**Kick-off: SCARA robot with a protected shaft**

Our dealers lose orders in packing and machine tending because grit reaches the lifting shaft and grease drips off it. We need a four-axis SCARA robot arm with a closed tube over its shaft and a bellows below, 600 a year. The controller cabinet exists and supplies 230 V.

**Work**
- Reach 600 mm, lift 400 mm, payload 10 kg (100 N at the tool).
- It works to within 180 mm of the base axis, over a 230° sector, on a conveyor 230 mm below the mounting face.
- Tool speed is 6 m/s across with a light gripper, and 1 m/s vertically.
- It swings 10 kg a quarter turn at full reach in 0.6 s, and rolls 0.08 kg m² half a turn in 0.4 s.
- It repeats within ±0.03 mm across and ±0.02 mm vertically.

**Fit**
- The pedestal top is 250 x 200 mm, with four M8 on a 150 mm square and two 6 mm dowels 110 mm apart, centred on the front pair's line.
- The tool face follows ISO 9409-1-31.5-4-M5.
- Three 6 mm air lines and 15 signal wires run to the upper arm.
- The arm's body stays within a 750 mm radius and 900 mm above the mounting face. Two people lift it: 40 kg at most.

**Safety and surroundings**
- IP40.
- The load stays up without power. A person can free the held axes by hand, as ISO 10218-1 expects.
- Positions survive unplugging.

**Money and making**
- Works cost is 4,500 dollars without the cabinet.
- We machine and assemble robots. Tooling is limited to 60,000 dollars, recovered over three years, and final assembly is two fitters with hand tools.
- Dealers' technicians must be able to change belts and bellows on site.

# The design

## What the moves demand

A quarter turn in 0.6 s needs 4 x 1.57 / 0.6² = 17.5 rad/s², peaking at 300°/s. The load alone has 10 x 0.6² = 3.6 kg m² about the shoulder. With the arms I estimate 8, so J1 needs about 140 N m.

J2's hardest job is holding the second arm straight during that swing: about 2.8 kg m² x 17.5 = 49 N m.

The lift carries 10 kg plus about 2.5 kg of shaft, or 123 N. The roll needs 4 x 3.14 / 0.4² x 0.08 = 6.3 N m.

## Links and layout

Links of 325 and 275 mm give the 600 reach. With J2 at ±150° the tool comes in to 163 mm; ±140° would stop at 210. J1 turns ±130°.

| Choice | Taken | Rejected | Why it loses |
|---|---|---|---|
| J1, J2 ratio | 50:1 | 100:1 | At the motors' 5,000 and 6,000 rpm limits the tool reaches only 4.9 m/s |
| Cable route | Outside conduit from base to second arm | Through hollow reducers | The six lines fill 28 mm, just where the coaxial motors sit; offset motors add belts and cost |
| Lift and roll | One shaft with screw and spline grooves | Separate screw beside a spline | A second 400 mm stroke needs its own column and a crosshead |
| Roll reduction | Two belts | One belt | 12.15 x 16 = 194 teeth of 5 mm is a 309 mm pulley in a 166 mm arm |
| Arm bodies | Sand castings | Milled block | The first arm alone needs 466 x 152 x 67 mm, 12.8 kg of aluminium |

The cost target decides the last row. It also decides that J3 and J4 share one motor type and one motor plate.

## Four drives

| Axis | Motor and reduction | Gives, rated / peak | Needs |
|---|---|---|---|
| J1 | 750 W, strain wave size 32 | 2.39 x 50 x 0.75 = 89 / 268 N m | 140 N m peak |
| J2 | 400 W, size 25 | 1.27 x 50 x 0.7 = 44 / 127 N m | 49 N m peak |
| J3 | 200 W, belt 22:40, lead 25 | 230 / 690 N | 123 N steady |
| J4 | 200 W, belts 20:72 and 16:54 | 0.64 x 12.15 x 0.9 = 7 / 12 N m | 6.3 N m peak |

J1 and J2 turn at up to 375 and 600°/s, so the tool reaches 6.54 x 0.6 + 10.47 x 0.275 = 6.8 m/s. Each reducer has a crossed roller bearing that carries the arm. With a heavy load low on the shaft, that bearing's tilting moment limits speed before the motor does, so the controller slows the axes.

At 1.1 m/s the lift motor turns at 4,800 rpm. A 10 mm lead would give only 0.55 m/s at 6,000 rpm through the same belt. A 25 mm lead can run back under load, so J3 has a brake. J4 has one too, because turning the spline also moves the screw.

## A long shaft and a hard fall

The shaft is 25 mm with a 12 mm bore. Fully down, the tool is 491 mm below the spline nut. As the swing stops, a side load of 105 N (10 kg at 17.5 x 0.6 m/s²) bends it by 105 x 491³ / (3 x 206,000 x 18,157) = 1.1 mm, ignoring the grooves. A 20 mm shaft with the same bore would bend 2.7 times as far. The sway must settle before placing.

If the brake is released, 12.5 kg falls up to 400 mm: 49 J. A collar backed by a circlip, with a 10 mm urethane washer under it, lands on the screw nut. I estimate 20 kN, still to be tested. The nut bracket therefore bridges the J4 pulley on three feet and presses straight onto the casting. Such a fall can crush a hand, so a relay module in the arm shorts the lift and roll motors' windings whenever their drives are off. Its coils share the status lamp's output, which the controller switches on before those two drives and off after them. How slowly the load then sinks has to be tested.

At the top, a urethane sleeve meets the spline nut 2 mm past the stroke, with 13 mm left before the shaft would touch the tube's cap.

## Keeping grit out while the bellows breathes

The bellows has twelve folds. Its 24 flanks, at most 2 mm thick, stack to 48 mm, and 64 mm remains for them at full lift, between the upper clamp ring and the swivel housing. Its lower ring rides on a 6806 bearing, so the roll doesn't twist it.

At 1.1 m/s it displaces about 3 litres a second. That air passes the spline nut into the cover, runs down the conduit and leaves through a filter under the base. The shaft's hollow bore still bypasses all this: it is open at both ends, and the plug that must keep grit out and grease in isn't in the model yet.

## Pieces and how they are made

| Pieces | Material | Process | What it asks of the shape |
|---|---|---|---|
| Base, first arm, chassis | A356 | Sand cast, T6 heat-treated (the foundry order must state it), milled, painted | 1 to 1.5° outside draft, mostly 6 to 8 mm walls |
| Cover | ABS | Injection moulded | 3 mm wall, 2° draft, two side cores |
| Bellows | CR rubber | Pressed round a core | Rounded folds that stretch off it |
| Nut bracket, idler carrier | 6061 | Milled | Bores square to the feet |
| Motor flanges, caps, tube fittings, bellows mount and housing | 6061 | Turned, most then drilled or milled | Pilots in one chucking |
| Large T5 pulleys | 6061 | Turned, hobbed, topped | Belt grooves with 0.02 mm play |
| Idler shaft, spacers, collar, hub | C45 | Turned | Round stock |
| Tool flange | Stainless 303 | Turned, drilled | Standard face |
| Panels, legs, brackets, clamp rings, retainer, washers | DC01; 5052 for front plate and brace | Laser, some bent | 1.5 to 3 mm sheet |
| Motor plates | S235 | Laser, bent | 4 mm, tapped |
| Shaft tube | 6063 | Sawn | 60 x 2 mm |
| Battery and brake boards | FR4 | Etched, placed | 1.6 mm, four screw holes each |

The cover mould is worth its money: half the tooling limit spread over 1,800 covers is 17 dollars each.

Motors, reducers, the screw spline with its nuts, belts, the other pulleys, conduit, fittings, relay module and batteries are bought.

## Lines, boards and positions

Power and signal trunks, the 15-wire user cable and three air lines share the 40 mm conduit. Plug blocks in the base and under the cover split power and signals to the motors. Four lithium cells keep the encoders' turn counts. A button on the top panel releases both brakes. In a power cut the cabinet's 24 V is gone, so the button then draws on eight 3 V lithium cells beside the brake board. The brakes take 0.6 A, and 1.4 Ah / 0.6 A gives about two hours. Dealers measure this battery once a year.

## Building and servicing it

1. Close each J1 and J2 motor with its reducer on the bench. Lower J1 into the base and bolt on the first arm.
2. Fit J2, the spline nut, the idler and the J4 motor in the chassis.
3. Build the lift on its bracket, tension its belt, and lower it through the spline nut.
4. Bolt the second arm on from below. Add hub, bellows and tool flange.
5. Fit legs, panel, cover and tube, then close the rear panel.

With the tube unscrewed and its screws out, the cover lifts 235 mm and hangs on the conduit with nothing unplugged.

## Check against the brief

| Target | Verdict |
|---|---|
| 600 a year | The processes suit it; shop capacity to be tested |
| 600 reach, 400 lift | Met: 325 + 275 = 600, and the lift's stops leave 404 |
| 10 kg, 100 N | Motors suffice; structure to be tested |
| 180 mm inner reach, 230° | Met by the joints: 163 mm, 260°; how fast the safety-rated limits let the arm move near its stops has to be worked out |
| Conveyor at -230 mm | Met: tool face reaches -258 |
| 6 m/s, 1 m/s | Met by the drives with a light tool: 6.8 and 1.1 |
| Timed swing and roll | Peak torque suffices; duty above the rated torque, bearing moment and settling to be tested |
| Repeatability | To be tested |
| 750 radius, 900 height | Met: 666 and 803 |
| 40 kg | The pieces add up to an estimated 33.7, to be weighed |
| Pedestal | Met: foot 223 x 172; cable glands stand out behind |
| Tool face | Met in its sizes; screw counterbores cut the centring recess into eight lands |
| Air and signal lines | Met: three 6 mm tubes and 15 cores, with fittings and sockets at both ends |
| 230 V | Met by the motors, all four wound for it; whether the cabinet also gives the arm's 24 V at 1 A has to be confirmed |
| IP40 | Missed as drawn: a 1 mm probe enters the shaft's 12 mm bore at the tool face. The bore needs a sealed plug, and the arm then its test |
| Load held, hand release | Brakes and button fitted, with a 24 V battery, as the button would fail in a power cut on the cabinet's supply alone; whether the battery frees both brakes under their load is to be tested, and the whole to ISO 10218-1 |
| Positions kept | Cells fitted; to be tested |
| Belts and bellows on site | Bellows: hand tools suffice. Belts fall short: two of the three loop round the shaft, so the whole lift must come out. Dealers need a kit with a dummy shaft that keeps the balls in the spline nut, and a gauge to reset height and roll. Only the gauge's seats are drawn so far; the kit must be designed, and a technician must try the job on site with it before the first robot ships |
| Two fitters | Bench modules serve it; to be tested |
| 4,500 dollars | Not costed; castings, shared motors and the outside conduit serve it, but quotes for the bought units and castings must be added up before release |
| 60,000 dollars tooling | Not costed; sand patterns and laser-cut sheet serve it, but the cover and bellows moulds and the patterns need quotes too |

The end stops are a weak spot too. I estimate that the urethane stops can halt the arm only from about a fifth of full speed at J1 and a quarter at J2 with 10 kg, so the controller's limits must act first. They must be safety-rated and lower the allowed speed toward each stop, down to those speeds: from full speed J1 needs at least 6.54² x 8 / (2 x 268) = 0.64 rad, or 37°, to brake, but can spare only 15° a side, and J2 under 4° before the 180 mm inner reach is lost. The braking angles have to be worked out, for a power cut too.

Until then this protection is missed: the model below doesn't have the safety-rated limits, and they hold up its release.

design.py (build123d, millimetres) builds the pieces and their assembly, and ends with product, the parts list, where each made piece names the folder of its shop programs. Part 1 of 4:

FILE: design.py
"""Four-axis SCARA robot, 600 mm reach, 400 mm stroke, 10 kg, with shaft tube and bellows."""
import functools
import math
from collections import namedtuple

from build123d import *


# Axes. Heights are above the mounting face; the arms point to -x.
LINK_1, LINK_2, STROKE = 325, 275, 400
J1_RANGE, J2_RANGE, J4_RANGE = 130, 150, 360
TOOL_Z = -258                     # tool face, fully lowered
MOUNT_Z = -TOOL_Z                 # the mounting face above the floor
QUILL = (-LINK_2, 0)              # J3 and J4 in the second arm
LEAD_IN = 0.5
PITCH = {2.5: 0.45, 3: 0.5, 4: 0.7, 5: 0.8, 6: 1, 8: 1.25, 10: 1.5}
CLEAR = {2.5: 2.9, 3: 3.4, 4: 4.5, 5: 5.5, 6: 6.6, 8: 9, 10: 11}
HEAD = {2.5: 4.5, 3: 5.5, 4: 7, 5: 8.5, 6: 10, 8: 13, 10: 16}
KEY, FLATS = {2.5: 2, 3: 2.5, 4: 3, 5: 4, 6: 5, 8: 6, 10: 8}, {4: 7, 5: 8}
DRILL_POINT, DRILL_PAST = 140, 2.5      # degrees; pitches drilled beyond a blind thread
SLIP, EASY = 0.03, 0.12           # clearance of a close pilot and of a module in its casting, taken off the spigot


def ring(diameter, count, first=0, centre=(0, 0)):
    """Evenly spaced places on a bolt circle."""
    turns = [math.radians(first + 360 * k / count) for k in range(count)]
    return [(centre[0] + diameter / 2 * math.cos(t), centre[1] + diameter / 2 * math.sin(t)) for t in turns]


def paired(*places):
    """Each place and its mirror image across the centre line."""
    return [(x, side * y) for x, y in places for side in (1, -1)]


# Base
BASE_FRONT, BASE_REAR, BASE_W, BASE_H, BASE_WALL = -75, 150, 126, 163, 8
BASE_CORNER, BASE_EDGE, BASE_ROOF, BASE_DRAFT = 14, 12, 18, 1
BASE_FLOOR, ROOT_BLEND = 12, 3
FOOT_W, FOOT_H, FOOT_FRONT_R, FOOT_REAR_R = 172, 11, 30, 20
FOOT_HOLES, FOOT_CBORE, FOOT_CBORE_DEPTH = paired((-30, 75), (120, 75)), 15, 6
FOOT_PIN, FOOT_SLOT, FOOT_PIN_D, FOOT_SLOT_RUN = (-30, -55), (-30, 55), 6, 5   # the slot points at the round hole
CHANNEL_W, CHANNEL_H = 90, 4.5
BOTTOM_PLATE, BOTTOM_WINDOW, BOTTOM_X = (124, 84, 1.5), (96, 64), 6
BOTTOM_SCREWS = paired((BOTTOM_X - 56, 35), (BOTTOM_X + 56, 35))
AIR_SLOT, AIR_SLOTS, AIR_SLOT_PITCH, FILTER = (44, 6), 8, 9.5, (90, 58, 5)   # the bellows breathes through the bottom plate
FRONT_FACE, FRONT_RECESS_W = -72, 96
FRONT_PLATE, FRONT_WINDOW, FRONT_Z = (94, 138, 2), (68, 108), 78
FRONT_SCREWS = paired((60, 42), (-60, 42))            # up from the plate's middle, across
REAR_PANEL, REAR_WINDOW, REAR_Z = (108, 140, 2), (86, 118), 82
REAR_FACE = BASE_REAR - REAR_PANEL[2]
REAR_SCREWS = paired((60, 48), (-60, 48))
MODULE_SEAT_D, MODULE_SEAT_H, J1_PAD_D = 108, 24, 119
CONDUIT_X, ADAPTOR_THREAD, ADAPTOR_PITCH = 112, 36, 1.5
ADAPTOR_SEAT_D, ADAPTOR_SEAT_Z = 68, BASE_H - 0.5
BUFFERS, BUFFER_D, BUFFER_H = paired((78, 42)), 30, 12
BLANKING_SCREWS = paired((134, 43))
BASE_TAP = {4: 9, 5: 11}
BASE_EARTH, EARTH_SEAT_D, EARTH_SEAT_Z = (CONDUIT_X, 0), 25, BASE_FLOOR - 2   # a bare spot face, reached through the conduit's hole

# First arm
ARM_Z, ARM_H, ARM_WALL, ARM_DRAFT, ARM_EDGE = 179, 64, 7, 1, 3
SHOULDER_R, ELBOW_R, WAIST, WAIST_BLEND = 76, 65, (-80, 43), 90
ARM_FLAT, ARM_FLAT_H = 49, 28                         # the step under the elbow's end
CAP_PAD_D, CAP_PAD_H = 112, 3
J1_CAP_D, J1_CAP_H, J1_CAP_SCREWS = 104, 8, ring(86, 4)
J2_CAP_D, J2_CAP_H, J2_CAP_SCREWS = 84, 6, ring(74, 4, 45)
# J1 meets its buffers at 131 degrees and would have to crush them flat, at 135.6, to come within 3 mm of the conduit's adaptor. J2 meets its buffer at 151.5.
J2_STOPS, J1_DOGS, STOP_TAP = paired((94 - LINK_1, 25)), paired((-89, 9)), 19
ARM_POCKETS = ((-270, -222, 34), (-214, -162, 56), (-155, -104, 56))   # from, to, depth
SKIRT_D, SKIRT_H, J1_ROOM_D, J2_ROOM_D, REGISTER_H, ARM_WEB = 141, 13, 117, 90, 1.5, 14
J1_WELL_D, J2_WELL_D, J2_CAP_SEAT, CAP_TAP = 76, 60, 4, 10

# Second arm, from the elbow
CHASSIS_Z, CHASSIS_TOP, CHASSIS_WALL, CHASSIS_FLOOR, CHASSIS_DRAFT = 257, 306, 7, 6, 1.5
NOSE_X, NOSE_R, FLANK_R, FLANK_X, TAIL_X, TAIL_R = -291, 50, 620, -100, 66, 20
BELLY_Z, BELLY_R, BELLY_TAIL = 248, (47, 36), ((-190, 22), (-230, 12))
# Each notch seats a gauge by two M4
NOTCH_X, NOTCH_Y, NOSE_NOTCH_X, NOTCH_W, NOTCH_H, NOTCH_HOLES, NOTCH_HOLE_Z = -125, 78, -335, 30, 13, 20, 6
J2_DOG, J2_DOG_BOSS, J2_DOG_TAP, J2_BUFFER_H = (-97, 0), 20, 12, 10   # a steel screw in a urethane sleeve, changed from below
LIP_INSET, LIP_TOP, PAD_Z, PAD_Y, PAD_EDGE = 4, 311, 292, 53, 44
PAD_RUNS, J2_PLATFORM_X, NOSE_PLATFORM_X, PAD_STOCK = ((-222, -172), (-142, -50)), -59, -228, 2
NOSE_PAD_X, NOSE_PAD_D, NOSE_BOLT, NOSE_TAP = -322, 84, (-327, 0), 15   # for the nut bracket's front foot, ahead of the J4 belt
SPIGOT_D, SPIGOT_BORE, SPIGOT_Z = 48, 42, 238         # carries the bellows
# The bellows pumps 3 litres a second: round the spline nut, under its bearing, up a slot of 95 mm2, through the conduit and the filter under the base
VENT_W, VENT_REACH, VENT_GAP = 24, 42, 4
COVER_Z, COVER_TOP, COVER_WALL, COVER_DRAFT, COVER_EDGE = 308, 511, 3, 2, 5
UPPER_NOSE_R, BAND_END_X = 39, -20                    # the chamfer band fades out toward the tail
BAND_Z, BAND_RISE = 395, 7.5                          # its upper edge at the shaft, and its slope
DECK_Z, DECK_SLOPE, RAMP_FOOT_X, RAMP_TOP_X, RAMP_BLENDS = 405, 6, -238, -156, (10, 16)
TUBE_D, TUBE_WALL, TUBE_TOP = 60, 2, 803
TUBE_GAP, TUBE_BOSS_Z, TUBE_LIP, TUBE_SEAL = 1, 386.5, (57, 3), (70, 58, 5)   # the cover's boss ends in a lip that lies on the seal
TUBE_FOOT_D, TUBE_FOOT_H, TUBE_FOOT_FLANGE, TUBE_FOOT_SKIRT, TUBE_FOOT_WAY = 66, 33, (86, 4), 2, 50
# The tube's ferrule is screwed through the cover onto a shoulder in the foot, and its flange then holds the cover's lip down
FERRULE_Z, FERRULE_BORE, FERRULE_FLANGE, FERRULE_SPIGOT = 363, 48, (61, 2.5), 15
FERRULE_THREAD, FERRULE_PITCH, FERRULE_THREAD_H, FERRULE_GUIDE_D = 55, 1.5, 13, 56
RELIEF_W, FERRULE_RELIEF_D, FOOT_RELIEF_D = 2.5, 52.5, 55.5
TUBE_Z = TUBE_BOSS_Z + TUBE_LIP[1] + FERRULE_FLANGE[1]
# The top panel stands on its braced legs under the cover's window. With the tube unscrewed, the cover lifts 235 and hangs aside on the conduit, with nothing unplugged.
PANEL, PANEL_X, COVER_WINDOW = (178, 92, 2), -39, (162, 62)
PANEL_Z, LEG_TABS = COVER_TOP - COVER_WALL - PANEL[2], (-115, 36)
PANEL_SCREWS = paired(*[(x, 24) for x in LEG_TABS])
COVER_SCREWS, COVER_CBORE = paired(*[(x, 39) for x in LEG_TABS]), (9, 1)
RIM_SCREWS, RIM_SEAT_X = paired((319, 30)), TAIL_X - 1   # up, across: they hold the cover's tail
TOP_FITTINGS, BUTTON_AT, LAMP_AT, TOP_DSUB = [(x, 16) for x in (-98, -71, -44)], (-63, -15), (-42, -15), (-94, -8)
REAR_FITTINGS, REAR_GLANDS, REAR_DSUB = [(-30, z) for z in (38, 14, -10)], [(-4, -6), (-4, -40)], (2, 37)   # across, up from the panel's middle
BRACKET_SCREWS = [(34, 33), (34, 5)]
REAR_EARTH, TOP_EARTH, J2_EARTH = (-32, -34), (-84, 36), (45, 11)
STUD_LENGTH, STUD_FLANGE, NUT_H, LUG_T, LUG_REACH, LUG_BARREL, LOCK_WASHER = 12, (5.5, 0.8), 3.2, 0.8, 12, 4, (8, 4.3, 0.8)
FITTING_THREAD, GLAND_THREAD, LIGHT_D = 12, 20, 19
DSUB_CUT, DSUB_SCREWS, DSUB_SLOT = (28.8, 11.4), 33.3, 3.2   # IEC 60807-3 shell size A, 15 pins, fitted from behind
DSUB_FLANGE, DSUB_BACK = (39.2, 12.5, 1), (27.5, 10.7)

# Bellows and conduit
FOLDS, BELLOWS_TOP, BELLOWS_BOTTOM, CREST_R, ROOT_R = 12, 236, -244.5, 37, 25.5
# Each flank is thickest by its root and thins to the crest, so that a squeezed fold spreads outward; the flanks then fill 48 of 64 mm
BELLOWS_WALL, FLANK_WALL, HINGE_WALL, FOLD_R, CREST_FOLD_R, ROOT_BAND = 1.5, 2, 1, 1.5, 2.25, 2
# A ring of shoes in each root guides the bellows on the shaft and keeps the hinges off it; squeezed, they close to 37 mm round the hub
SHOES, SHOE_BORE, SHOE_W, SHOE_H, SHOE_R = 12, 45, 5, 3, 1
BELLOWS_HOLE, BELLOWS_SCREWS, BELLOWS_TURN = 2 * (ROOT_R - HINGE_WALL), ring(57, 6), 13
CLAMP_RING, LOWER_RING_T, UPPER_RING_T = (63, 44), 2, 3
CLAMP_LAND = (47.8, 1.2)                              # each ring is screwed down on this land, which squeezes the rubber by a fifth
TOP_RING_D, TOP_RING_H, TOP_RING_CBORE, TOP_RING_SET, TOP_RING_SET_Z = 66, 12, 4.2, (30, 150, 270), 7
CONDUIT_D, ADAPTOR_D, ADAPTOR_H, ADAPTOR_BORE, ADAPTOR_RIBS = 40, 57, 32, 31, 36
# The six lines in the conduit, each (diameter, angle), are tied to a tongue of each adaptor, whose bore stays open for their plugs and for air
BUNDLE_R, TONGUE, TIE, TIE_AT = 9, (10, 2, 25), (31, 1.2, 4.8), (0, -1.5, -23.5)
BUNDLE = {"power": (10, 55), "signal": (9, 125), "user": (6, -10), "red": (6, 290), "green": (6, 240), "white": (6, 190)}
CONDUIT_WAY = [("base", CONDUIT_X, ADAPTOR_SEAT_Z + ADAPTOR_H - 4, [0, 0, 1]), ("base", 87, 512, [-0.1, 0, 0.995]), ("first arm", -141, 733, [-1, 0, 0]),
               ("first arm", -LINK_1, PANEL_Z + PANEL[2] + ADAPTOR_H - 4, [0, 0, -1])]

# Servo motors: standard 80 and 60 mm frames
Servo = namedtuple("Servo", "frame pilot circle screw flange stator brake encoder shaft reach key end_screw")
SERVO_750 = Servo(80, 70, 90, 5, 8, 88, 0, 24, 19, 35, 6, 4)
SERVO_400 = Servo(60, 50, 70, 4, 9, 77, 0, 22, 14, 30, 5, 3)
SERVO_200 = Servo(60, 50, 70, 4, 9, 55, 28, 22, 11, 30, 0, 0)
SERVO_SHOULDER, SOCKET, SOCKET_PITCH = 4, (9, 10, 14), 12

# Strain wave reducers, sizes 32 and 25, from the mounting face toward the output
Reducer = namedtuple("Reducer", "ratio pilot pilot_h flange flange_h circle holes body height cup output out_circle out_screw out_tap dowel_r motor_z washer")
SIZE_32 = Reducer(50, 90, 12, 138, 13, 125, 12, 113, 45, 82, 96, 55, 10, 15, 41, -28, 28)
SIZE_25 = Reducer(50, 67, 10, 107, 10, 96, 8, 86, 36, 61, 73, 42, 8, 13, 31, -30, 22)
J1_MOUNT_Z, J2_MOUNT_Z, J2_SEAT_Z = 171, 255, 276
CORD, GROOVE_W, GROOVE_H = 2, 2.6, 1.5                # O-rings
DOWEL_D, DOWEL_DEPTH, DOWEL_TURN, WASHER_T = 5, 6, 22.5, 3
DOWEL_SEAT_D, DOWEL_SEAT_H = DOWEL_D - 0.02, 7        # the J1 and J2 dowels are pressed home in the first arm, so that no press loads a reducer's bearing
DIAMOND_H, DIAMOND_LAND, DIAMOND_FLANK = 5, 1.5, 30   # their heads slip into the reducers and only clock them, as the registers centre them
J1_HOLES = ring(SIZE_32.circle, SIZE_32.holes, 15)
J1_MODULE_SCREWS, J1_BASE_SCREWS = [p for p in J1_HOLES if abs(p[1]) > 50], [p for p in J1_HOLES if abs(p[1]) < 50]
J2_MODULE_SCREWS, J2_CHASSIS_SCREWS, J2_MODULE_CBORE = ring(SIZE_25.circle, SIZE_25.holes), paired((45, 45), (-45, 45)), 6.5
# A 5 mm pin finds each zero: for J1 down through the arm and a spare hole of the reducer into the base, for J2 up through the arm's step into the chassis
J1_ZERO, J2_ZERO, ZERO_D, ZERO_DEPTH, ZERO_GUIDE = (SIZE_32.circle / 2, 0), (-54.5, 20), 5, 8, 20
J2_FLANGE_W, J2_FLANGE_R, J2_SEAT_W = 112, 12, 113
J2_SEAT_TAP = J2_SEAT_Z - CHASSIS_Z                   # the four M8 that carry the second arm are tapped right through its platform
J2_FLANGE_H, J2_SPIGOT_H, MOTOR_TAP = -SIZE_25.motor_z, J2_SEAT_Z - J2_MOUNT_Z, 10
J1_OUTPUT, J2_OUTPUT = J1_MOUNT_Z + SIZE_32.height - ARM_Z, J2_MOUNT_Z - SIZE_25.height - ARM_Z   # in the first arm

# Ball screw spline, 25 mm shaft with 25 mm lead
SHAFT_D, SHAFT_BORE, SHAFT_LEAD, SHAFT_TOP, JOURNAL_D = 25, 12, 25, 386, 18
SPLINE_GROOVES, BALL_R = (65, 115, 245, 295), 1.8
NUT_D, NUT_TAIL_D, NUT_FLANGE_H, NUT_RING_H, NUT_SCREWS = 48, 37, 6, 12, ring(38, 6)
SPLINE_SEAT_Z, SPLINE_RING, SPLINE_NUT_Z = 268, (62, 80, 71), (233, 292)     # ring: seat, flange, bolt circle; the nut ends above the bellows' folds
SCREW_SEAT_Z, SCREW_RING, SCREW_NUT_Z = 344, (66, 82, 74), (314, 357)
COLLAR_D, COLLAR_H, COLLAR_SCREW_R, SLIT, BUMPER = 44, 12, 17, 2, (42, 10)
COLLAR_Z, GROOVE_Z, GROOVE_TURNS = 369, -130, 20
CIRCLIP, CIRCLIP_GROOVE = (32, 23.9, 2), 2.15          # DIN 471 25 x 2, heavy: it backs the collar, and bears the 20 kN of a shaft that falls with 10 kg
# The sleeve meets the spline nut 2 mm past the stroke. The 19 J of an overrun with 10 kg squeeze it by 8 mm; it has 13 before the shaft would reach the tube's cap
STOP_SLEEVE, SLEEVE_LEAD_IN = (35, 35), 2
CLAMP_SEAT = 5                                        # from the slit to the clamp screw's head

# Tool flange after ISO 9409-1-31.5-4-M5: 40 h8, recess 20 H7, 4 x M5 on 31.5, pin hole 5 H7
TOOL_D, TOOL_H, TOOL_RECESS, TOOL_SCREWS, TOOL_TAP, TOOL_PIN = 40, 14, (20, 4), ring(31.5, 4, 45), 10, (0, -15.75)
TOOL_NECK_D, TOOL_NECK_H, HUB_SCREWS, HUB_CBORE = 34, 3, ring(24, 8, 22.5), 7   # the counterbores scallop the recess, which centres on its eight lands
SWIVEL_BEARING = (30, 42, 7)                          # 6806
HUB_Z, HUB_D, HUB_H, HUB_CLAMP_H, HUB_PILOT, HUB_SHOULDER = -244, 35, 40, 16, 3, (32, 1)
HUB_SCREW_R, HUB_SCREW_PITCH, HUB_SCREW_SEAT, HUB_SEAT_D = 12.3, 7.5, 6, 6   # two M3 clamp screws, each in its own counterbore within the hub's round
HUB_PIN, HUB_PIN_Z = (6, 32, 1.2), 16                 # ISO 8752, 26 kN in double shear: it backs the clamp against torque and a fall
HUB_DOWEL, HUB_DOWEL_D, HUB_DOWEL_DEPTH = (0, 12), 3, 4   # clocks the tool flange
TOOL_SLOT, TOOL_SLOT_DEPTH = (HUB_DOWEL_D + 0.02, 4), HUB_DOWEL_DEPTH + 0.5   # width and length: it takes that dowel and points at the axis, as the pilot centres the flange
HOUSING_D, HOUSING_FLANGE_H, HOUSING_LIP = 47, 4.8, (38, 2)   # the lip lies on the bearing and carries the squeezed bellows

# Belt drives
Drive = namedtuple("Drive", "pitch large small length width z")
J3_BELT, J4_BELT, J4_MOTOR_BELT = Drive(5, 40, 22, 375, 15, 310), Drive(5, 54, 16, 480, 20, 284), Drive(3, 72, 20, 255, 9, 272)
PITCH_LINE, BELT_BACK = {5: 0.85, 3: 0.76}, 1.2
TOOTH, TOOTH_FLANK = {5: (2.65, 1.2), 3: (1.8, 1.2)}, 20   # width and height: T5 to DIN 7721, with its flank angle, and the round 3M
HOB_MODULE, HOB_ANGLE, GROOVE_PLAY = 1.5, 14.5, 0.02    # hobbed on a larger rim and then topped, the teeth leave backlash-free T5 grooves
PULLEY_BORE, PULLEY_WELL_D, SPLINE_PULLEY_WEB, SCREW_PULLEY_WEB = 28, 47, 7, 5


def pitch_d(teeth, pitch):
    return teeth * pitch / math.pi


def tip_d(teeth, pitch):
    return round(pitch_d(teeth, pitch) - PITCH_LINE[pitch], 2)


def centres(drive):
    """The distance at which a stock belt fits its two pulleys."""
    straight = drive.length - drive.pitch * (drive.large + drive.small) / 2
    return round((straight + math.sqrt(straight ** 2 - 2 * pitch_d(drive.large - drive.small, drive.pitch) ** 2)) / 4, 1)


J3_MOTOR_X, IDLER_X = QUILL[0] + centres(J3_BELT), QUILL[0] + centres(J4_BELT)
J4_MOTOR_X = IDLER_X + centres(J4_MOTOR_BELT)
IDLER_D, IDLER_HEAD, IDLER_BEARING, IDLER_SPACER = 10, (16, 2), (10, 26, 8), 4
IDLER_Z, IDLER_BEARING_Z, IDLER_KEY = J4_MOTOR_BELT.z - 1, 310, (3, 32, 1)       # key: width, length, start
IDLER_TOP = IDLER_BEARING_Z + 2 * IDLER_BEARING[2] + IDLER_SPACER
CARRIER_HUB, CARRIER_EARS, CARRIER_EAR_H, CARRIER_TUNNEL, CARRIER_LIP_D, CARRIER_BLEND = (32, 48), (22, 124), 32, (52, 15), 20, 8
JACK_Y, JACK_Z, JACK_LENGTH = 41, 26, 50              # two screws in the carrier's ears push on the nut bracket's legs and tension the J4 belt
RETAINER, RETAINER_SCREWS, RETAINER_TAP, SLOT_RUN = (30, 46, 2), paired((0, 18.5)), 8, 4
# The nut bracket bridges the J4 pulley, on a foot ahead of the shaft and two legs behind it, so the 20 kN of a fall only press it onto the chassis
BRACKET_H, BRACKET_T, BRACKET_W, BRACKET_NOSE_R, BRACKET_REAR = SCREW_SEAT_Z - PAD_Z, 16, 124, 41, -137
BRACKET_ARCH, BRACKET_BLEND, BRACKET_CBORE, BRACKET_TAP = 15, 3, 12, 12
FORK_W, FORK_X, FORK_R = 60, J3_MOTOR_X - 33, 9
BRACKET_LEG, BRACKET_GAP, BRACKET_BOLTS, BRACKET_DOWELS = (-218, -158), 74, paired((-210, PAD_Y), (-186, PAD_Y)), paired((-198, PAD_Y))
BRACKET_SLOT = (DOWEL_D + 0.02, 7)                    # width and length: it takes the second dowel, and points at the first one's round hole
PLATE_T, PLATE_HALF, PLATE_WING_X, PLATE_SLOTS = 4, 31, 13, paired((-20, PAD_Y), (4, PAD_Y))
TAB_X, TAB_Y, TAB_W, TAB_H, TAB_SCREW_Z = -39, 40, 12, 20, 13

# Sheet metal inside, and the boards
SHEET_T, LEG_Y, LEG_FOOT, LEG_TAB = 2, 52, (60, 19), (14, 35)
LEG_Z, LEG_SCREWS = J2_MOUNT_Z + J2_FLANGE_H, paired((-24, 41), (24, 41))
LEG_WINDOW = [(-14, 345), (20, 345), (20, 410), (-50, 410), (-14, 365)]
# The brace closes the legs to a channel, stands on the J2 motor flange, and carries the posts for the cover's rim screws
BRACE_X, BRACE_Z, BRACE_FLANGE, BRACE_FOOT, BRACE_WINDOW, BRACE_WINDOW_Z = 54.5, (302, 492), 22, (14, 17), (56, 80), 430
BRACE_FOOT_SCREWS, BRACE_SCREWS, LEG_REAR, RIM_POST = paired((44, 24)), [(41, z) for z in (322, 400, 478)], 48, (7.1, 10)
RELAY, RELAY_SCREWS, RELAY_AT = (46, 30, 20), 38, (2, 464)       # shorts the J3 and J4 windings whenever their drives are off
PACK, PACK_SCREWS, PACK_AT = (36, 70, 36), 34, (0, 436)          # frees the brakes in a power cut: two by four cells, with the screws between them
BLOCK, BLOCK_SCREWS, ARM_BLOCK_AT = (50, 20, 36), 26, (-5, 432)                   # plug block
BRAKE_BOARD, BRAKE_BOARD_AT, BATTERY_BOARD, BOARD_EDGE, BOARD_T, STANDOFF_H = (64, 40), (-62, 462), (68, 40), 4, 1.6, 8
WEB_Y, WEB_X, WEB_Z, WEB_FLANGE = 22, 56, (29, 136), (20, 46)
BASE_BLOCK_AT, BATTERY_BOARD_AT, HOLDER_AT, HOLDER, HOLDER_SCREWS, CELL_PITCH = (88, 56), (94, 52), (102, 105), (58, 62, 13.5), 68, 15
BOARD_R, BOARD_HOLE = 2, 3.2
BATTERY_PLUGS = {"cells": (0, 15.5), "encoders": (0, -15.5)}
BRAKE_PLUGS = {"harness": (-14, -14), "J4 brake": (4, -14), "J3 brake": (17, -14), "lamp": (-16, 14), "button": (2, 14), "battery": (-26, 0)}


def board_holes(size):
    return paired(*[(side * (size[0] / 2 - BOARD_EDGE), size[1] / 2 - BOARD_EDGE) for side in (-1, 1)])


# ---------------------------------------------------------------- features

STANDING = (Align.CENTER, Align.CENTER, Align.MIN)
FLIP = Rot(180, 0, 0)


def on(places, z=0, below=False):
    """Places on a face that looks up, or down."""
    return Locations(*[Pos(x, y, z) * (FLIP if below else Rot()) for x, y in places])


def spun(points):
    """A body of revolution from its half section (radius, z)."""
    with BuildPart() as body:
        with BuildSketch(Plane.XZ):
            Polygon(*points, align=None)
        revolve(axis=Axis.Z)
    return body.part


def steps(z, *lands, inside=False, edge=LEAD_IN):
    """A turned outline from z upward through lands (diameter, length), with a chamfer on each edge that stands out."""
    points, out = [], -1 if inside else 1
    for k, (d, length) in enumerate(lands):
        r, c = d / 2, min(edge, length / 4)
        starts = k == 0 or out * (d - lands[k - 1][0]) > 3 * c
        ends = k == len(lands) - 1 or out * (d - lands[k + 1][0]) > 3 * c
        points += [(r - out * c, z), (r, z + c)] if starts else [(r, z)]
        z += length
        points += [(r, z - c), (r - out * c, z)] if ends else [(r, z)]
    return points


def turn(outer, bore=None):
    """Revolves an outline and its bore into the piece being built."""
    add(spun(outer + (bore[::-1] if bore else [(0, outer[-1][1]), (0, outer[0][1])])))


def point_of(d):
    return d / 2 / math.tan(math.radians(DRILL_POINT / 2))


def tap(d, depth):
    """A blind tapped hole at each current place."""
    core, drilled = (d - PITCH[d]) / 2, depth + DRILL_PAST * PITCH[d]
    add(spun([(0, 0), (d / 2, 0), (d / 2, -depth), (core, -depth), (core, -drilled), (0, -drilled - point_of(2 * core))]), mode=Mode.SUBTRACT)


def ream(d, depth):
    """A blind reamed hole at each current place."""
    pilot = round(d - 0.2, 1) / 2
    add(spun([(0, 0), (d / 2, 0), (d / 2, -depth), (pilot, -depth), (pilot, -depth - 1), (0, -depth - 1 - point_of(2 * pilot))]), mode=Mode.SUBTRACT)


def sink(d, depth, edge=0):
    """A flat-bottomed hole at each current place; a seat has a lead-in."""
    mouth = [(d / 2 + edge, 0), (d / 2, -edge)] if edge else [(d / 2, 0)]
    add(spun([(0, 0), *mouth, (d / 2, -depth), (0, -depth)]), mode=Mode.SUBTRACT)


def disc(d, z0, z1, mode=Mode.ADD):
    with Locations((0, 0, z0)):
        Cylinder(d / 2, z1 - z0, align=STANDING, mode=mode)


def hexagon(across, z0, z1, mode=Mode.ADD):
    with BuildSketch(Plane.XY.offset(z0), mode=Mode.PRIVATE) as flats:
        RegularPolygon(across / 2, 6, major_radius=False)
    extrude(flats.sketch, z1 - z0, mode=mode)


def window(size, radius, plane, depth, mode=Mode.SUBTRACT):
    """A round-cornered opening from a plane inward."""
    with BuildSketch(plane, mode=Mode.PRIVATE) as opening:
        RectangleRounded(*size, radius)
    extrude(opening.sketch, -depth, mode=mode)


def motor_holes(servo):
    return ring(servo.circle, 4, 45)


def output_holes(reducer, centre=(0, 0)):
    return ring(reducer.out_circle, 8, 0, centre)


def dowel_place(reducer, centre=(0, 0), side=1):
    return ring(2 * reducer.dowel_r, 1, side * DOWEL_TURN, centre)


# ---------------------------------------------------------------- outer forms

def lean(height, degrees):
    return height * math.tan(math.radians(degrees))


def rounded_box(x0, x1, width, front_r, rear_r, z):
    """A plan with its own corner radius at each end."""
    with BuildSketch(Plane.XY.offset(z)) as plan:
        with Locations(((x0 + x1) / 2, 0)):
            Rectangle(x1 - x0, width)
        fillet(plan.vertices().group_by(Axis.X)[0], front_r)
        if rear_r:
            fillet(plan.vertices().group_by(Axis.X)[-1], rear_r)
    return plan.sketch


def drafted(*plans):
    """A body with straight sides from plan to plan."""
    return Solid.make_loft([plan.face().outer_wire() for plan in plans], ruled=True)


@functools.cache
def base_form():
    """The outside of the base casting."""
    top, front, rear = lean(BASE_H - FOOT_H, BASE_DRAFT), BASE_FRONT + 0.5, BASE_REAR + 3
    with BuildPart() as form:
        add(drafted(rounded_box(front, rear, BASE_W, BASE_CORNER, 0, FOOT_H - 1),
                    rounded_box(front + top, rear - top, BASE_W - 2 * top, BASE_CORNER, 0, BASE_H)))
        fillet(form.edges().group_by(Axis.Z)[-1].sort_by(Axis.X)[:-1], BASE_EDGE)
        with Locations((0, 0, BASE_H)):
            Cone(J1_PAD_D / 2 + 0.3, J1_PAD_D / 2, BASE_ROOF, align=(Align.CENTER, Align.CENTER, Align.MAX))
        Box(4 * BASE_REAR, 2 * FOOT_W, FOOT_H, align=STANDING)
        fillet(form.faces().filter_by(Plane.XY).sort_by(Axis.Z)[1].inner_wires()[0].edges(), ROOT_BLEND)
        add(drafted(*[rounded_box(BASE_FRONT + inset, rear + 1 - inset, FOOT_W - 2 * inset, FOOT_FRONT_R, FOOT_REAR_R, z)
                      for z, inset in ((0, 0), (BASE_H + 1, lean(BASE_H + 1, BASE_DRAFT)))]), mode=Mode.INTERSECT)
    return form.part


def arm_plan(inset, z):
    """The first arm from above: a boss at each joint, and a waist that blends into the shoulder."""
    reach = math.hypot(WAIST[0] + LINK_1, WAIST[1])
    turn = math.atan2(WAIST[1], WAIST[0] + LINK_1) + math.acos(ELBOW_R / reach)
    normal, elbow = Vector(math.cos(turn), math.sin(turn)), Vector(-LINK_1, 0)
    along, across = Vector(normal.Y, -normal.X), elbow.dot(normal) + ELBOW_R + WAIST_BLEND
    blend = normal * across - along * math.sqrt((SHOULDER_R + WAIST_BLEND) ** 2 - across ** 2)
    a, b = elbow + normal * (ELBOW_R - inset), blend - normal * (WAIST_BLEND + inset)
    c = blend.normalized() * (SHOULDER_R - inset)
    other = lambda p: Vector(p.X, -p.Y)
    with BuildSketch(Plane.XY.offset(z)) as plan:
        with BuildLine():
            ThreePointArc(other(a), (-LINK_1 - ELBOW_R + inset, 0), a)
            Line(a, b)
            RadiusArc(b, c, -WAIST_BLEND - inset)
            ThreePointArc(c, (SHOULDER_R - inset, 0), other(c))
            RadiusArc(other(c), other(b), -WAIST_BLEND - inset)
            Line(other(b), other(a))
        make_face()
    return plan.sketch


@functools.cache
def arm_form():
    """The outside of the first arm; z = 0 is its underside."""
    with BuildPart() as form:
        add(drafted(arm_plan(0, 0), arm_plan(lean(ARM_H, ARM_DRAFT), ARM_H)))
        fillet(form.edges().group_by(Axis.Z)[-1], ARM_EDGE)
        with Locations((0, 0, ARM_H)):
            Cone(CAP_PAD_D / 2, CAP_PAD_D / 2 - 0.5, CAP_PAD_H, align=STANDING)
        fillet(form.faces().filter_by(Plane.XY).sort_by(Axis.Z)[1].inner_wires()[0].edges(), 2)
    return form.part


def head_arcs(nose_r=NOSE_R):
    """Half the plan of the second arm from nose to tail, as (centre, radius, first angle, last angle)."""
    nose = Vector(NOSE_X, 0)
    flank = Vector(FLANK_X, -math.sqrt((FLANK_R - NOSE_R) ** 2 - (FLANK_X - NOSE_X) ** 2))
    tail = Vector(TAIL_X - TAIL_R, flank.Y + math.sqrt((FLANK_R - TAIL_R) ** 2 - (TAIL_X - TAIL_R - FLANK_X) ** 2))
    out = Vector(BAND_END_X - FLANK_X, math.sqrt(FLANK_R ** 2 - (BAND_END_X - FLANK_X) ** 2)) / FLANK_R
    span = flank + out * FLANK_R - nose
    cheek_r = (span.dot(span) - nose_r ** 2) / (2 * span.dot(out) - 2 * nose_r)
    cheek = flank + out * (FLANK_R - cheek_r)
    a, b, c = (math.atan2(v.Y, v.X) for v in (nose - cheek, out, tail - flank))
    return [(nose, nose_r, math.pi, a), (cheek, cheek_r, a, b), (flank, FLANK_R, b, c), (tail, TAIL_R, c, 0)]


def head_outline(inset):
    """The same plan all round, as corners (x, y) and arcs (x, y, radius), clockwise from the nose."""
    nose, cheek, flank, tail = head_arcs()
    on = lambda arc, end: (arc[0].X + (arc[1] - inset) * math.cos(arc[end]), arc[0].Y + (arc[1] - inset) * math.sin(arc[end]))
    a, b, c = on(nose, 3), on(flank, 3), on(tail, 3)
    return [(NOSE_X - NOSE_R + inset, 0), (*a, NOSE_R - inset), (*b, FLANK_R - inset), (*c, TAIL_R - inset), (c[0], -c[1]),
            (b[0], -b[1], TAIL_R - inset), (a[0], -a[1], FLANK_R - inset), (NOSE_X - NOSE_R + inset, 0, NOSE_R - inset)]


def plan_of(outline, z=0):
    """A sketch from corners and arcs; a positive radius turns clockwise."""
    with BuildSketch(Plane.XY.offset(z)) as plan:
        with BuildLine():
            for a, b in zip(outline, outline[1:]):
                RadiusArc(a[:2], b[:2], b[2]) if len(b) > 2 else Line(a[:2], b)
        make_face()
    return plan.sketch


def teardrop(radius, tail, z):
    """The belly under the nose."""
    x, tail_r = tail
    s = (radius - tail_r) / (x - QUILL[0])
    c = math.sqrt(1 - s * s)
    a, b = (QUILL[0] + radius * s, radius * c), (x + tail_r * s, tail_r * c)
    return plan_of([(QUILL[0] - radius, 0), (*a, radius), b, (b[0], -b[1], tail_r), (a[0], -a[1]), (QUILL[0] - radius, 0, radius)], z)


@functools.cache
def chassis_form():
    """The outside of the second arm's chassis."""
    with BuildPart() as form:
        add(drafted(plan_of(head_outline(lean(CHASSIS_TOP - CHASSIS_Z, CHASSIS_DRAFT)), CHASSIS_Z), plan_of(head_outline(0), CHASSIS_TOP)))
        fillet(form.edges().group_by(Axis.Z)[0], 2)
        add(drafted(teardrop(BELLY_R[1], BELLY_TAIL[1], BELLY_Z), teardrop(BELLY_R[0], BELLY_TAIL[0], CHASSIS_Z)))
    return form.part


def head_points(nose_r):
    """Places round the plan, each with its outward direction."""
    half = []
    for (centre, radius, first, last), count in zip(head_arcs(nose_r), (7, 12, 4, 6)):
        ways = [Vector(math.cos(t), math.sin(t)) for t in (first + (last - first) * k / count for k in range(count))]
        half += [(centre + way * radius, way) for way in ways]
    half += [(Vector(TAIL_X, centre.Y * share), Vector(1, 0)) for share in (1, 0.9, 0.7, 0.4, 0)]
    return half + [(Vector(p.X, -p.Y), Vector(n.X, -n.Y)) for p, n in half[-2:0:-1]]


@functools.cache
def cover_form(wall=0):
    """The cover as a solid: skirt, chamfer band and upper body under deck, ramp and roof. With a wall, the room inside it."""
    skirt, upper = head_points(NOSE_R), head_points(UPPER_NOSE_R)
    steps = [(a[0] - b[0]).length for a, b in zip(skirt, skirt[1:] + skirt[:1])]
    run = [sum(steps[:k]) for k in range(len(steps) + 1)]

    def loop(points, heights):
        places = [p - n * (wall + lean(z - COVER_Z, COVER_DRAFT)) + Vector(0, 0, z) for (p, n), z in zip(points, heights)]
        return Wire([Edge.make_spline(places, periodic=True, parameters=run)])

    band_top = [BAND_Z - 0.4 * wall + lean(p.X - QUILL[0], BAND_RISE) for p, n in upper]
    band_foot = [z - 2 - (a[0] - b[0]).dot(a[1]) for z, a, b in zip(band_top, skirt, upper)]
    level = lambda z: [z] * len(skirt)
    sides = [loop(skirt, level(COVER_Z)), loop(skirt, band_foot), loop(upper, band_top), loop(upper, level(COVER_TOP + 5))]
    deck = lambda x: (x, DECK_Z + lean(x - QUILL[0], DECK_SLOPE))
    with BuildSketch(Plane.XZ) as side:
        Polygon((-360, 280), (90, 280), (90, COVER_TOP), (RAMP_TOP_X, COVER_TOP), deck(RAMP_FOOT_X), deck(-360), align=None)
        for x, radius in zip((RAMP_FOOT_X, RAMP_TOP_X), RAMP_BLENDS):
            fillet(side.vertices().filter_by_position(Axis.X, x - 0.1, x + 0.1), radius)
        if wall:
            offset(amount=-wall)
    with BuildPart() as form:
        add(Solid.make_loft(sides, ruled=True))
        extrude(side.sketch, 100, both=True, mode=Mode.INTERSECT)
        upper_wall = form.faces().filter_by(GeomType.BSPLINE).sort_by(lambda f: f.bounding_box().max.Z)[-1]
        fillet([e for e in upper_wall.edges() if not e.is_closed and e.bounding_box().size.Y > 0.01], COVER_EDGE - wall)
    return form.part


FOLDS_TOP, FOLDS_BOTTOM = BELLOWS_TOP - 3, BELLOWS_BOTTOM + 3
FLANK_RISE = (FOLDS_TOP - FOLDS_BOTTOM) / (2 * FOLDS)


def bellows_section(inside):
    """Half the bellows' section, with a rounded crest and root for each fold, or that of the room inside."""
    slant = math.hypot(1, (CREST_R - ROOT_R) / (FLANK_RISE - ROOT_BAND / 2))
    lip, flank, hinge = (BELLOWS_WALL, FLANK_WALL, HINGE_WALL) if inside else (0, 0, 0)
    root_r, crest_r, end_r = ROOT_R - slant * flank, CREST_R - slant * hinge, CREST_R - 1.5 - lip
    root, crest = [(root_r, ROOT_BAND / 2), (root_r, -ROOT_BAND / 2)], [(crest_r, 0)]
    folds = [(r, FOLDS_TOP - k * FLANK_RISE + dz) for k in range(1, 2 * FOLDS) for r, dz in (root if k % 2 else crest)]
    side = [(end_r, BELLOWS_TOP - lip), (end_r, FOLDS_TOP), *folds, (end_r, FOLDS_BOTTOM), (end_r, BELLOWS_BOTTOM + lip)]
    with BuildSketch() as section:
        Polygon((0, BELLOWS_BOTTOM + lip), *side[::-1], (0, BELLOWS_TOP - lip), align=None)
        for r, radius in ((root_r, FOLD_R), (crest_r, CREST_FOLD_R - hinge), (end_r, CREST_FOLD_R - lip)):
            fillet(section.vertices().filter_by_position(Axis.X, r - 0.001, r + 0.001), radius)
    return Plane.XZ * section.sketch


# ---------------------------------------------------------------- base

FRONT_PLANE = Plane((FRONT_FACE, 0, FRONT_Z), x_dir=(0, 0, 1), z_dir=(-1, 0, 0))
REAR_PLANE = Plane((REAR_FACE, 0, REAR_Z), x_dir=(0, 1, 0), z_dir=(1, 0, 0))
WINDOW_R = 11


def base_room():
    """What the core leaves inside the base."""
    top, front, rear = lean(BASE_H - BASE_ROOF - BASE_FLOOR, BASE_DRAFT), FRONT_FACE + BASE_WALL, REAR_FACE - BASE_WALL
    with BuildPart() as room:
        add(drafted(rounded_box(front, rear, BASE_W - 2 * BASE_WALL, 8, 8, BASE_FLOOR),
                    rounded_box(front, rear, BASE_W - 2 * BASE_WALL - 2 * top, 8, 8, BASE_H - BASE_ROOF)))
        fillet(room.edges().group_by(Axis.Z)[0] + room.edges().group_by(Axis.Z)[-1], 4)
    return room.part


def make_base():
    with BuildPart() as base:
        add(base_form())
        add(base_room(), mode=Mode.SUBTRACT)
        split(bisect_by=Plane.YZ.offset(REAR_FACE), keep=Keep.BOTTOM)
        # foot
        Box(2 * BASE_REAR + 20, CHANNEL_W, CHANNEL_H, align=STANDING, mode=Mode.SUBTRACT)
        window(BOTTOM_WINDOW, WINDOW_R, Plane.XY.shift_origin((BOTTOM_X, 0, 0)), -BASE_FLOOR - 1)
        with on(BOTTOM_SCREWS + [BASE_EARTH], CHANNEL_H, below=True):
            sink(4, BASE_FLOOR)
        with on([BASE_EARTH], BASE_FLOOR):
            sink(EARTH_SEAT_D, BASE_FLOOR - EARTH_SEAT_Z)
        with on(FOOT_HOLES, FOOT_H):
            CounterBoreHole(CLEAR[8] / 2, FOOT_CBORE / 2, FOOT_CBORE_DEPTH, FOOT_H)
        with on([FOOT_PIN], below=True):
            ream(FOOT_PIN_D, FOOT_PIN_D)
        with BuildSketch():
            with Locations(FOOT_SLOT):
                SlotCenterToCenter(FOOT_SLOT_RUN, FOOT_PIN_D, rotation=90)
        extrude(amount=FOOT_PIN_D, mode=Mode.SUBTRACT)
        # front and rear
        with Locations(FRONT_PLANE):
            Box(2 * BASE_H, FRONT_RECESS_W, 10, align=STANDING, mode=Mode.SUBTRACT)
        for plane, size, screws in ((FRONT_PLANE, FRONT_WINDOW[::-1], FRONT_SCREWS), (REAR_PLANE, REAR_WINDOW, [p[::-1] for p in REAR_SCREWS])):
            window(size, WINDOW_R, plane, BASE_WALL + 1)
            with Locations(plane), on(screws):
                sink(4, BASE_WALL + 3)
        # roof
        with on([(0, 0)], BASE_H):
            sink(MODULE_SEAT_D, MODULE_SEAT_H, LEAD_IN)
        with on([(CONDUIT_X, 0)], BASE_H):
            sink(ADAPTOR_SEAT_D, BASE_H - ADAPTOR_SEAT_Z)
            sink(ADAPTOR_THREAD, BASE_ROOF + 1)
        with on([J1_ZERO], BASE_H):
            ream(ZERO_D, ZERO_DEPTH)
        with on(BUFFERS, BASE_H):
            sink(10, BASE_ROOF + 1)
        for d, places in ((4, BLANKING_SCREWS), (5, J1_BASE_SCREWS)):
            with on(places, BASE_H):
                tap(d, BASE_TAP[d])
    return base.part


def flat_plate(size, radius, holes):
    """A laser-cut plate with holes (diameter, places)."""
    with BuildSketch() as blank:
        RectangleRounded(*size[:2], radius)
        for d, places in holes:
            with Locations(*places):
                Circle(d / 2, mode=Mode.SUBTRACT)
    return blank.sketch


PLATE_R = 5
FRONT_PLATE_HOLES, BOTTOM_PLATE_HOLES = [(CLEAR[4], FRONT_SCREWS)], [(CLEAR[4], [(x - BOTTOM_X, y) for x, y in BOTTOM_SCREWS])]
REAR_PANEL_HOLES = [(CLEAR[4], [p[::-1] for p in REAR_SCREWS] + BRACKET_SCREWS), (FITTING_THREAD + 0.3, REAR_FITTINGS), (GLAND_THREAD + 0.4, REAR_GLANDS)]
REAR_DSUB_SCREWS, TOP_DSUB_SCREWS = ring(DSUB_SCREWS, 2, 90, REAR_DSUB), ring(DSUB_SCREWS, 2, 0, TOP_DSUB)
TOP_PANEL_HOLES = [(CLEAR[4], PANEL_SCREWS + COVER_SCREWS), (FITTING_THREAD + 0.3, TOP_FITTINGS + [BUTTON_AT, LAMP_AT]), (ADAPTOR_THREAD + 0.4, [(0, 0)])]


def make_front_plate():
    with BuildPart() as plate:
        extrude(flat_plate((FRONT_PLATE[1], FRONT_PLATE[0]), PLATE_R, FRONT_PLATE_HOLES), FRONT_PLATE[2])
    return plate.part


def make_bottom_plate():
    with BuildPart() as plate:
        extrude(flat_plate(BOTTOM_PLATE, PLATE_R, BOTTOM_PLATE_HOLES), BOTTOM_PLATE[2])
        with BuildSketch():
            with GridLocations(AIR_SLOT_PITCH, 0, AIR_SLOTS, 1):
                SlotOverall(*AIR_SLOT, rotation=90)
        extrude(amount=BOTTOM_PLATE[2], mode=Mode.SUBTRACT)
    return plate.part


def d_sub_opening(place, angle, t):
    """The standard cut-out, with an open slot for each jack screw."""
    with BuildSketch(mode=Mode.PRIVATE) as opening:
        with Locations(Pos(*place) * Rot(0, 0, angle)):
            RectangleRounded(*DSUB_CUT, 2)
            SlotCenterToCenter(DSUB_SCREWS, DSUB_SLOT)
    extrude(opening.sketch, t, mode=Mode.SUBTRACT)


def make_rear_panel():
    with BuildPart() as panel:
        extrude(flat_plate(REAR_PANEL, PLATE_R, REAR_PANEL_HOLES), REAR_PANEL[2])
        d_sub_opening(REAR_DSUB, 90, REAR_PANEL[2])
    return panel.part


def bend_section(t, length):
    """A flange seen along its bend: it leaves the sheet (y = 0 to t) at x = 0 and stands length high, with an inner radius of t."""
    with BuildSketch() as section:
        with Locations((0, 2 * t)):
            Circle(2 * t)
            Circle(t, mode=Mode.SUBTRACT)
        Rectangle(2 * t, 2 * t, align=Align.MIN, mode=Mode.INTERSECT)
        with Locations((t, 2 * t)):
            Rectangle(t, length - 2 * t, align=Align.MIN)
    return section.sketch


def flange(at, outward, width, t, length):
    """Bends a flange up from the middle of an edge of the sheet on z = 0."""
    extrude(Plane((*at, 0), x_dir=(*outward, 0), z_dir=(outward[1], -outward[0], 0)) * bend_section(t, length), width / 2, both=True)


# The battery bracket lies in its web: x along the base, y downward, z toward the cells.
WEB_END, WEB_FLANGE_Z = REAR_FACE - 2 * SHEET_T, REAR_Z + (BRACKET_SCREWS[0][1] + BRACKET_SCREWS[1][1]) / 2

WEB_OUTLINE = [(WEB_X, -WEB_Z[0]), (WEB_X, -WEB_Z[1]), (WEB_END - 4, -WEB_Z[1]), (WEB_END - 4, -WEB_FLANGE_Z - WEB_FLANGE[1] / 2),
               (WEB_END, -WEB_FLANGE_Z - WEB_FLANGE[1] / 2), (WEB_END, -WEB_FLANGE_Z + WEB_FLANGE[1] / 2), (WEB_END - 12, -WEB_FLANGE_Z + WEB_FLANGE[1] / 2 + 12), (WEB_END - 12, -WEB_Z[0])]
WEB_BLOCK, WEB_HOLDER, WEB_BOARD = [(x, -z) for x, z in (BASE_BLOCK_AT, HOLDER_AT, BATTERY_BOARD_AT)]
WEB_BLOCK_SCREWS, WEB_HOLDER_SCREWS = ring(BLOCK_SCREWS, 2, 90, WEB_BLOCK), ring(HOLDER_SCREWS, 2, 0, WEB_HOLDER)
WEB_STANDOFFS = [(WEB_BOARD[0] + x, WEB_BOARD[1] + y) for x, y in board_holes(BATTERY_BOARD)]
STANDOFF_HOLE, CLINCH_HOLE = 4.2, 5.4
WEB_HOLES = [(CLEAR[4], WEB_BLOCK_SCREWS), (STANDOFF_HOLE, WEB_STANDOFFS + WEB_HOLDER_SCREWS)]


def make_battery_bracket():
    with BuildPart() as bracket:
        with BuildSketch():
            Polygon(*WEB_OUTLINE, align=None)
            for d, places in WEB_HOLES:
                with Locations(*places):
                    Circle(d / 2, mode=Mode.SUBTRACT)
        extrude(amount=SHEET_T)
        flange((WEB_END, -WEB_FLANGE_Z), (1, 0), WEB_FLANGE[1], SHEET_T, WEB_FLANGE[0])
        with Locations(*[Pos(REAR_FACE, -REAR_Z - up, across - WEB_Y) * Rot(0, 90, 0) for across, up in BRACKET_SCREWS]):
            sink(CLINCH_HOLE, SHEET_T)
    return bracket.part


def board(size):
    with BuildPart() as bare:
        extrude(flat_plate(size, BOARD_R, [(BOARD_HOLE, board_holes(size))]), BOARD_T)
    return bare.part


def make_battery_board():
    return board(BATTERY_BOARD)


def make_brake_board():
    return board(BRAKE_BOARD)


# ---------------------------------------------------------------- J1, J2 and the first arm

def module_bore(reducer, servo):
    """From the motor's face to the reducer's: motor pilot, reducer pilot, O-ring step."""
    return steps(reducer.motor_z, (servo.pilot, -reducer.motor_z - reducer.pilot_h - 1), (reducer.pilot, reducer.pilot_h + 1 - GROOVE_H),
                 (reducer.pilot + 2 * GROOVE_W, GROOVE_H), inside=True, edge=0.3)


J1_FLANGE_T = J1_MOUNT_Z - BASE_H
J1_FLANGE_OUTER = steps(SIZE_32.motor_z, (MODULE_SEAT_D - EASY, -SIZE_32.motor_z - J1_FLANGE_T), (SIZE_32.flange, J1_FLANGE_T))
J1_FLANGE_BORE, J2_FLANGE_BORE = module_bore(SIZE_32, SERVO_750), module_bore(SIZE_25, SERVO_400)
J2_FLANGE_TURNED_D = 150
J2_FLANGE_OUTER = steps(-J2_FLANGE_H, (J2_FLANGE_TURNED_D, J2_FLANGE_H - J2_SPIGOT_H), (MODULE_SEAT_D - EASY, J2_SPIGOT_H))


def make_j1_motor_flange():
    with BuildPart() as part:
        turn(J1_FLANGE_OUTER, J1_FLANGE_BORE)
        with on(J1_BASE_SCREWS + [J1_ZERO]):
            sink(CLEAR[5], J1_FLANGE_T)
        with on(J1_MODULE_SCREWS):
            sink(6, J1_FLANGE_T)
        with on(motor_holes(SERVO_750), SIZE_32.motor_z, below=True):
            tap(SERVO_750.screw, MOTOR_TAP)
    return part.part


def make_j2_motor_flange():
    with BuildPart() as part:
        turn(J2_FLANGE_OUTER, J2_FLANGE_BORE)
        window((J2_FLANGE_W, J2_FLANGE_W), J2_FLANGE_R, Plane.XY, J2_FLANGE_H, Mode.INTERSECT)
        with on(J2_MODULE_SCREWS, -J2_FLANGE_H, below=True):
            CounterBoreHole(CLEAR[6] / 2, HEAD[6] / 2 + 0.5, J2_MODULE_CBORE, J2_FLANGE_H)
        with on(J2_CHASSIS_SCREWS, -J2_FLANGE_H, below=True):
            sink(CLEAR[8], J2_FLANGE_H - J2_SPIGOT_H)
        with on(motor_holes(SERVO_400) + LEG_SCREWS + BRACE_FOOT_SCREWS + [J2_EARTH], -J2_FLANGE_H, below=True):
            tap(4, MOTOR_TAP)
    return part.part


def flat_ring(outer, inner, t, holes=()):
    with BuildPart() as part:
        with BuildSketch():
            Circle(outer / 2)
            Circle(inner / 2, mode=Mode.SUBTRACT)
            for d, places in holes:
                with Locations(*places):
                    Circle(d / 2, mode=Mode.SUBTRACT)
        extrude(amount=t)
    return part.part


def make_j1_generator_washer():
    return flat_ring(SIZE_32.washer, CLEAR[SERVO_750.end_screw], WASHER_T)


def make_j2_generator_washer():
    return flat_ring(SIZE_25.washer, CLEAR[SERVO_400.end_screw], WASHER_T)


def arm_pocket(x0, x1, depth):
    """A pocket between two ribs, open below."""
    half = lambda x: WAIST[1] + (ELBOW_R - WAIST[1]) * (WAIST[0] - x) / (LINK_1 + WAIST[0]) - ARM_WALL
    plans = []
    for z in (-3, depth):
        inset = lean(z, 2)
        with BuildSketch(Plane.XY.offset(z)) as plan:
            Polygon((x0 + inset, inset - half(x0)), (x1 - inset, inset - half(x1)), (x1 - inset, half(x1) - inset), (x0 + inset, half(x0) - inset), align=None)
            fillet(plan.vertices(), 10 - inset)
        plans.append(plan.sketch)
    with BuildPart() as pocket:
        add(drafted(*plans))
        fillet(pocket.edges().group_by(Axis.Z)[-1], 4)
    return pocket.part


ELBOW = (-LINK_1, 0)
ARM_J2_CAP_SCREWS, ARM_J2_ZERO = [(x - LINK_1, y) for x, y in J2_CAP_SCREWS], (J2_ZERO[0] - LINK_1, J2_ZERO[1])


def make_first_arm():
    with BuildPart() as arm:
        add(arm_form())
        for pocket in ARM_POCKETS:
            add(arm_pocket(*pocket), mode=Mode.SUBTRACT)
        # shoulder
        with on([(0, 0)], below=True):
            sink(SKIRT_D, SKIRT_H)
            sink(J1_ROOM_D, J1_OUTPUT - REGISTER_H)
        with on([(0, 0)], J1_OUTPUT - REGISTER_H, below=True):
            sink(SIZE_32.output, REGISTER_H, 0.3)
        with on([(0, 0)], ARM_H + CAP_PAD_H):
            sink(J1_WELL_D, ARM_H + CAP_PAD_H - J1_OUTPUT - ARM_WEB, LEAD_IN)
        with on(output_holes(SIZE_32), J1_OUTPUT, below=True):
            sink(CLEAR[SIZE_32.out_screw], ARM_WEB)
        with on(dowel_place(SIZE_32), J1_OUTPUT, below=True):
            ream(DOWEL_SEAT_D, DOWEL_SEAT_H)
        with on(J1_CAP_SCREWS, ARM_H + CAP_PAD_H):
            tap(4, CAP_TAP)
        # elbow
        with on([ELBOW], ARM_H):
            sink(J2_ROOM_D, ARM_H - J2_OUTPUT - REGISTER_H, LEAD_IN)
        with on([ELBOW], J2_OUTPUT + REGISTER_H):
            sink(SIZE_25.output, REGISTER_H, 0.3)
        with on([ELBOW], below=True):
            sink(J2_CAP_D + 1, J2_CAP_SEAT)
        with on([ELBOW], J2_CAP_SEAT, below=True):
            sink(J2_WELL_D, J2_OUTPUT - ARM_WEB - J2_CAP_SEAT, LEAD_IN)
        with on(output_holes(SIZE_25, ELBOW), J2_OUTPUT):
            sink(CLEAR[SIZE_25.out_screw], ARM_WEB)
        with on(dowel_place(SIZE_25, ELBOW, -1), J2_OUTPUT):
            ream(DOWEL_SEAT_D, DOWEL_SEAT_H)
        with on(ARM_J2_CAP_SCREWS, J2_CAP_SEAT, below=True):
            tap(4, CAP_TAP)
        with Locations((-LINK_1 - ARM_FLAT, 0, 0)):
            Box(ELBOW_R, 2 * ELBOW_R, ARM_FLAT_H, align=(Align.MAX, Align.CENTER, Align.MIN), mode=Mode.SUBTRACT)
        # zero pins
        with on([J1_ZERO], ARM_H):
            sink(CLEAR[ZERO_D], ARM_H - SKIRT_H - ZERO_GUIDE)
        with on([J1_ZERO, ARM_J2_ZERO], ARM_H):
            sink(ZERO_D, ARM_H)
        # stops
        with on(J2_STOPS, ARM_H):
            tap(10, STOP_TAP)
        with on(J1_DOGS, below=True):
            tap(10, STOP_TAP)
    return arm.part


CAP_SPIGOT, CAP_SKIN, CAP_RIM = 3, 3, 4


def cap_outline(d, height, well, edge):
    return steps(-CAP_SPIGOT, (well - 0.2, CAP_SPIGOT), (d, height))[:-2] + [(d / 2, height - edge), (d / 2 - edge, height)]


J1_CAP_OUTER, J2_CAP_OUTER = cap_outline(J1_CAP_D, J1_CAP_H, J1_WELL_D, 2), cap_outline(J2_CAP_D, J2_CAP_H, J2_WELL_D, 1)


def cap(outer, well, height, screws):
    with BuildPart() as part:
        turn(outer)
        with on([(0, 0)], -CAP_SPIGOT, below=True):
            sink(well - 2 * CAP_RIM, CAP_SPIGOT + height - CAP_SKIN)
        with on(screws, height):
            sink(CLEAR[4], height)
    return part.part


def make_j1_cap():
    return cap(J1_CAP_OUTER, J1_WELL_D, J1_CAP_H, J1_CAP_SCREWS)


def make_j2_cap():
    return cap(J2_CAP_OUTER, J2_WELL_D, J2_CAP_H, J2_CAP_SCREWS)


# ---------------------------------------------------------------- second arm

SPLINE_SCREWS, SCREW_RING_SCREWS = ring(SPLINE_RING[2], 6, 30, QUILL), ring(SCREW_RING[2], 6, 30, QUILL)
CARRIER_BOLTS = paired((IDLER_X, PAD_Y))
J4_PLATE_SCREWS, J3_PLATE_SCREWS = [(J4_MOTOR_X + x, y) for x, y in PLATE_SLOTS], [(J3_MOTOR_X - x, y) for x, y in PLATE_SLOTS]
NOTCHES = [Pos(x, y, CHASSIS_Z) * Rot(0, 0, outward) for x, y, outward in ((NOTCH_X, -NOTCH_Y, -90), (NOTCH_X, NOTCH_Y, 90), (NOSE_NOTCH_X, 0, 180))]
NOTCH_SCREWS = [notch * Pos(x, y, NOTCH_HOLE_Z) * Rot(0, 90, 0) for notch in NOTCHES for x, y in paired((0, NOTCH_HOLES / 2))]
PAD_TAP, CHASSIS_TAP, SPLINE_SPOT_D, NOTCH_R, NOTCH_RUN = 13, 8, 84, 3.5, 20
VENT_Z = SPLINE_SEAT_Z - NUT_RING_H - VENT_GAP


def cast_pad(x0, x1, y0, y1, top):
    """A pad that rises from the chassis floor, with draft and a blend at its root."""
    plans = []
    for z in (CHASSIS_Z, top):
        grow = lean(top - z, 2)
        with BuildSketch(Plane.XY.offset(z)) as plan:
            with Locations(((x0 + x1) / 2, (y0 + y1) / 2)):
                RectangleRounded(x1 - x0 + 2 * grow, abs(y1 - y0) + 2 * grow, 5 + grow)
        plans.append(plan.sketch)
    with BuildPart() as pad:
        add(drafted(*plans))
        with Locations(((x0 + x1) / 2, (y0 + y1) / 2, CHASSIS_Z)):
            Box(x1 - x0 + 20, abs(y1 - y0) + 20, CHASSIS_FLOOR, align=STANDING)
        fillet(pad.faces().filter_by(Plane.XY).sort_by(Axis.Z)[1].inner_wires()[0].edges(), ROOT_BLEND)
    return pad.part


def dog_boss():
    """The boss on the floor that takes the J2 buffer's screw."""
    with BuildPart() as boss:
        with Locations((*J2_DOG, CHASSIS_Z)):
            Cone(J2_DOG_BOSS / 2 + lean(J2_DOG_TAP, 3), J2_DOG_BOSS / 2, J2_DOG_TAP, align=STANDING)
            Cylinder(J2_DOG_BOSS, CHASSIS_FLOOR, align=STANDING)
        fillet(boss.faces().filter_by(Plane.XY).sort_by(Axis.Z)[1].inner_wires()[0].edges(), ROOT_BLEND)
    return boss.part
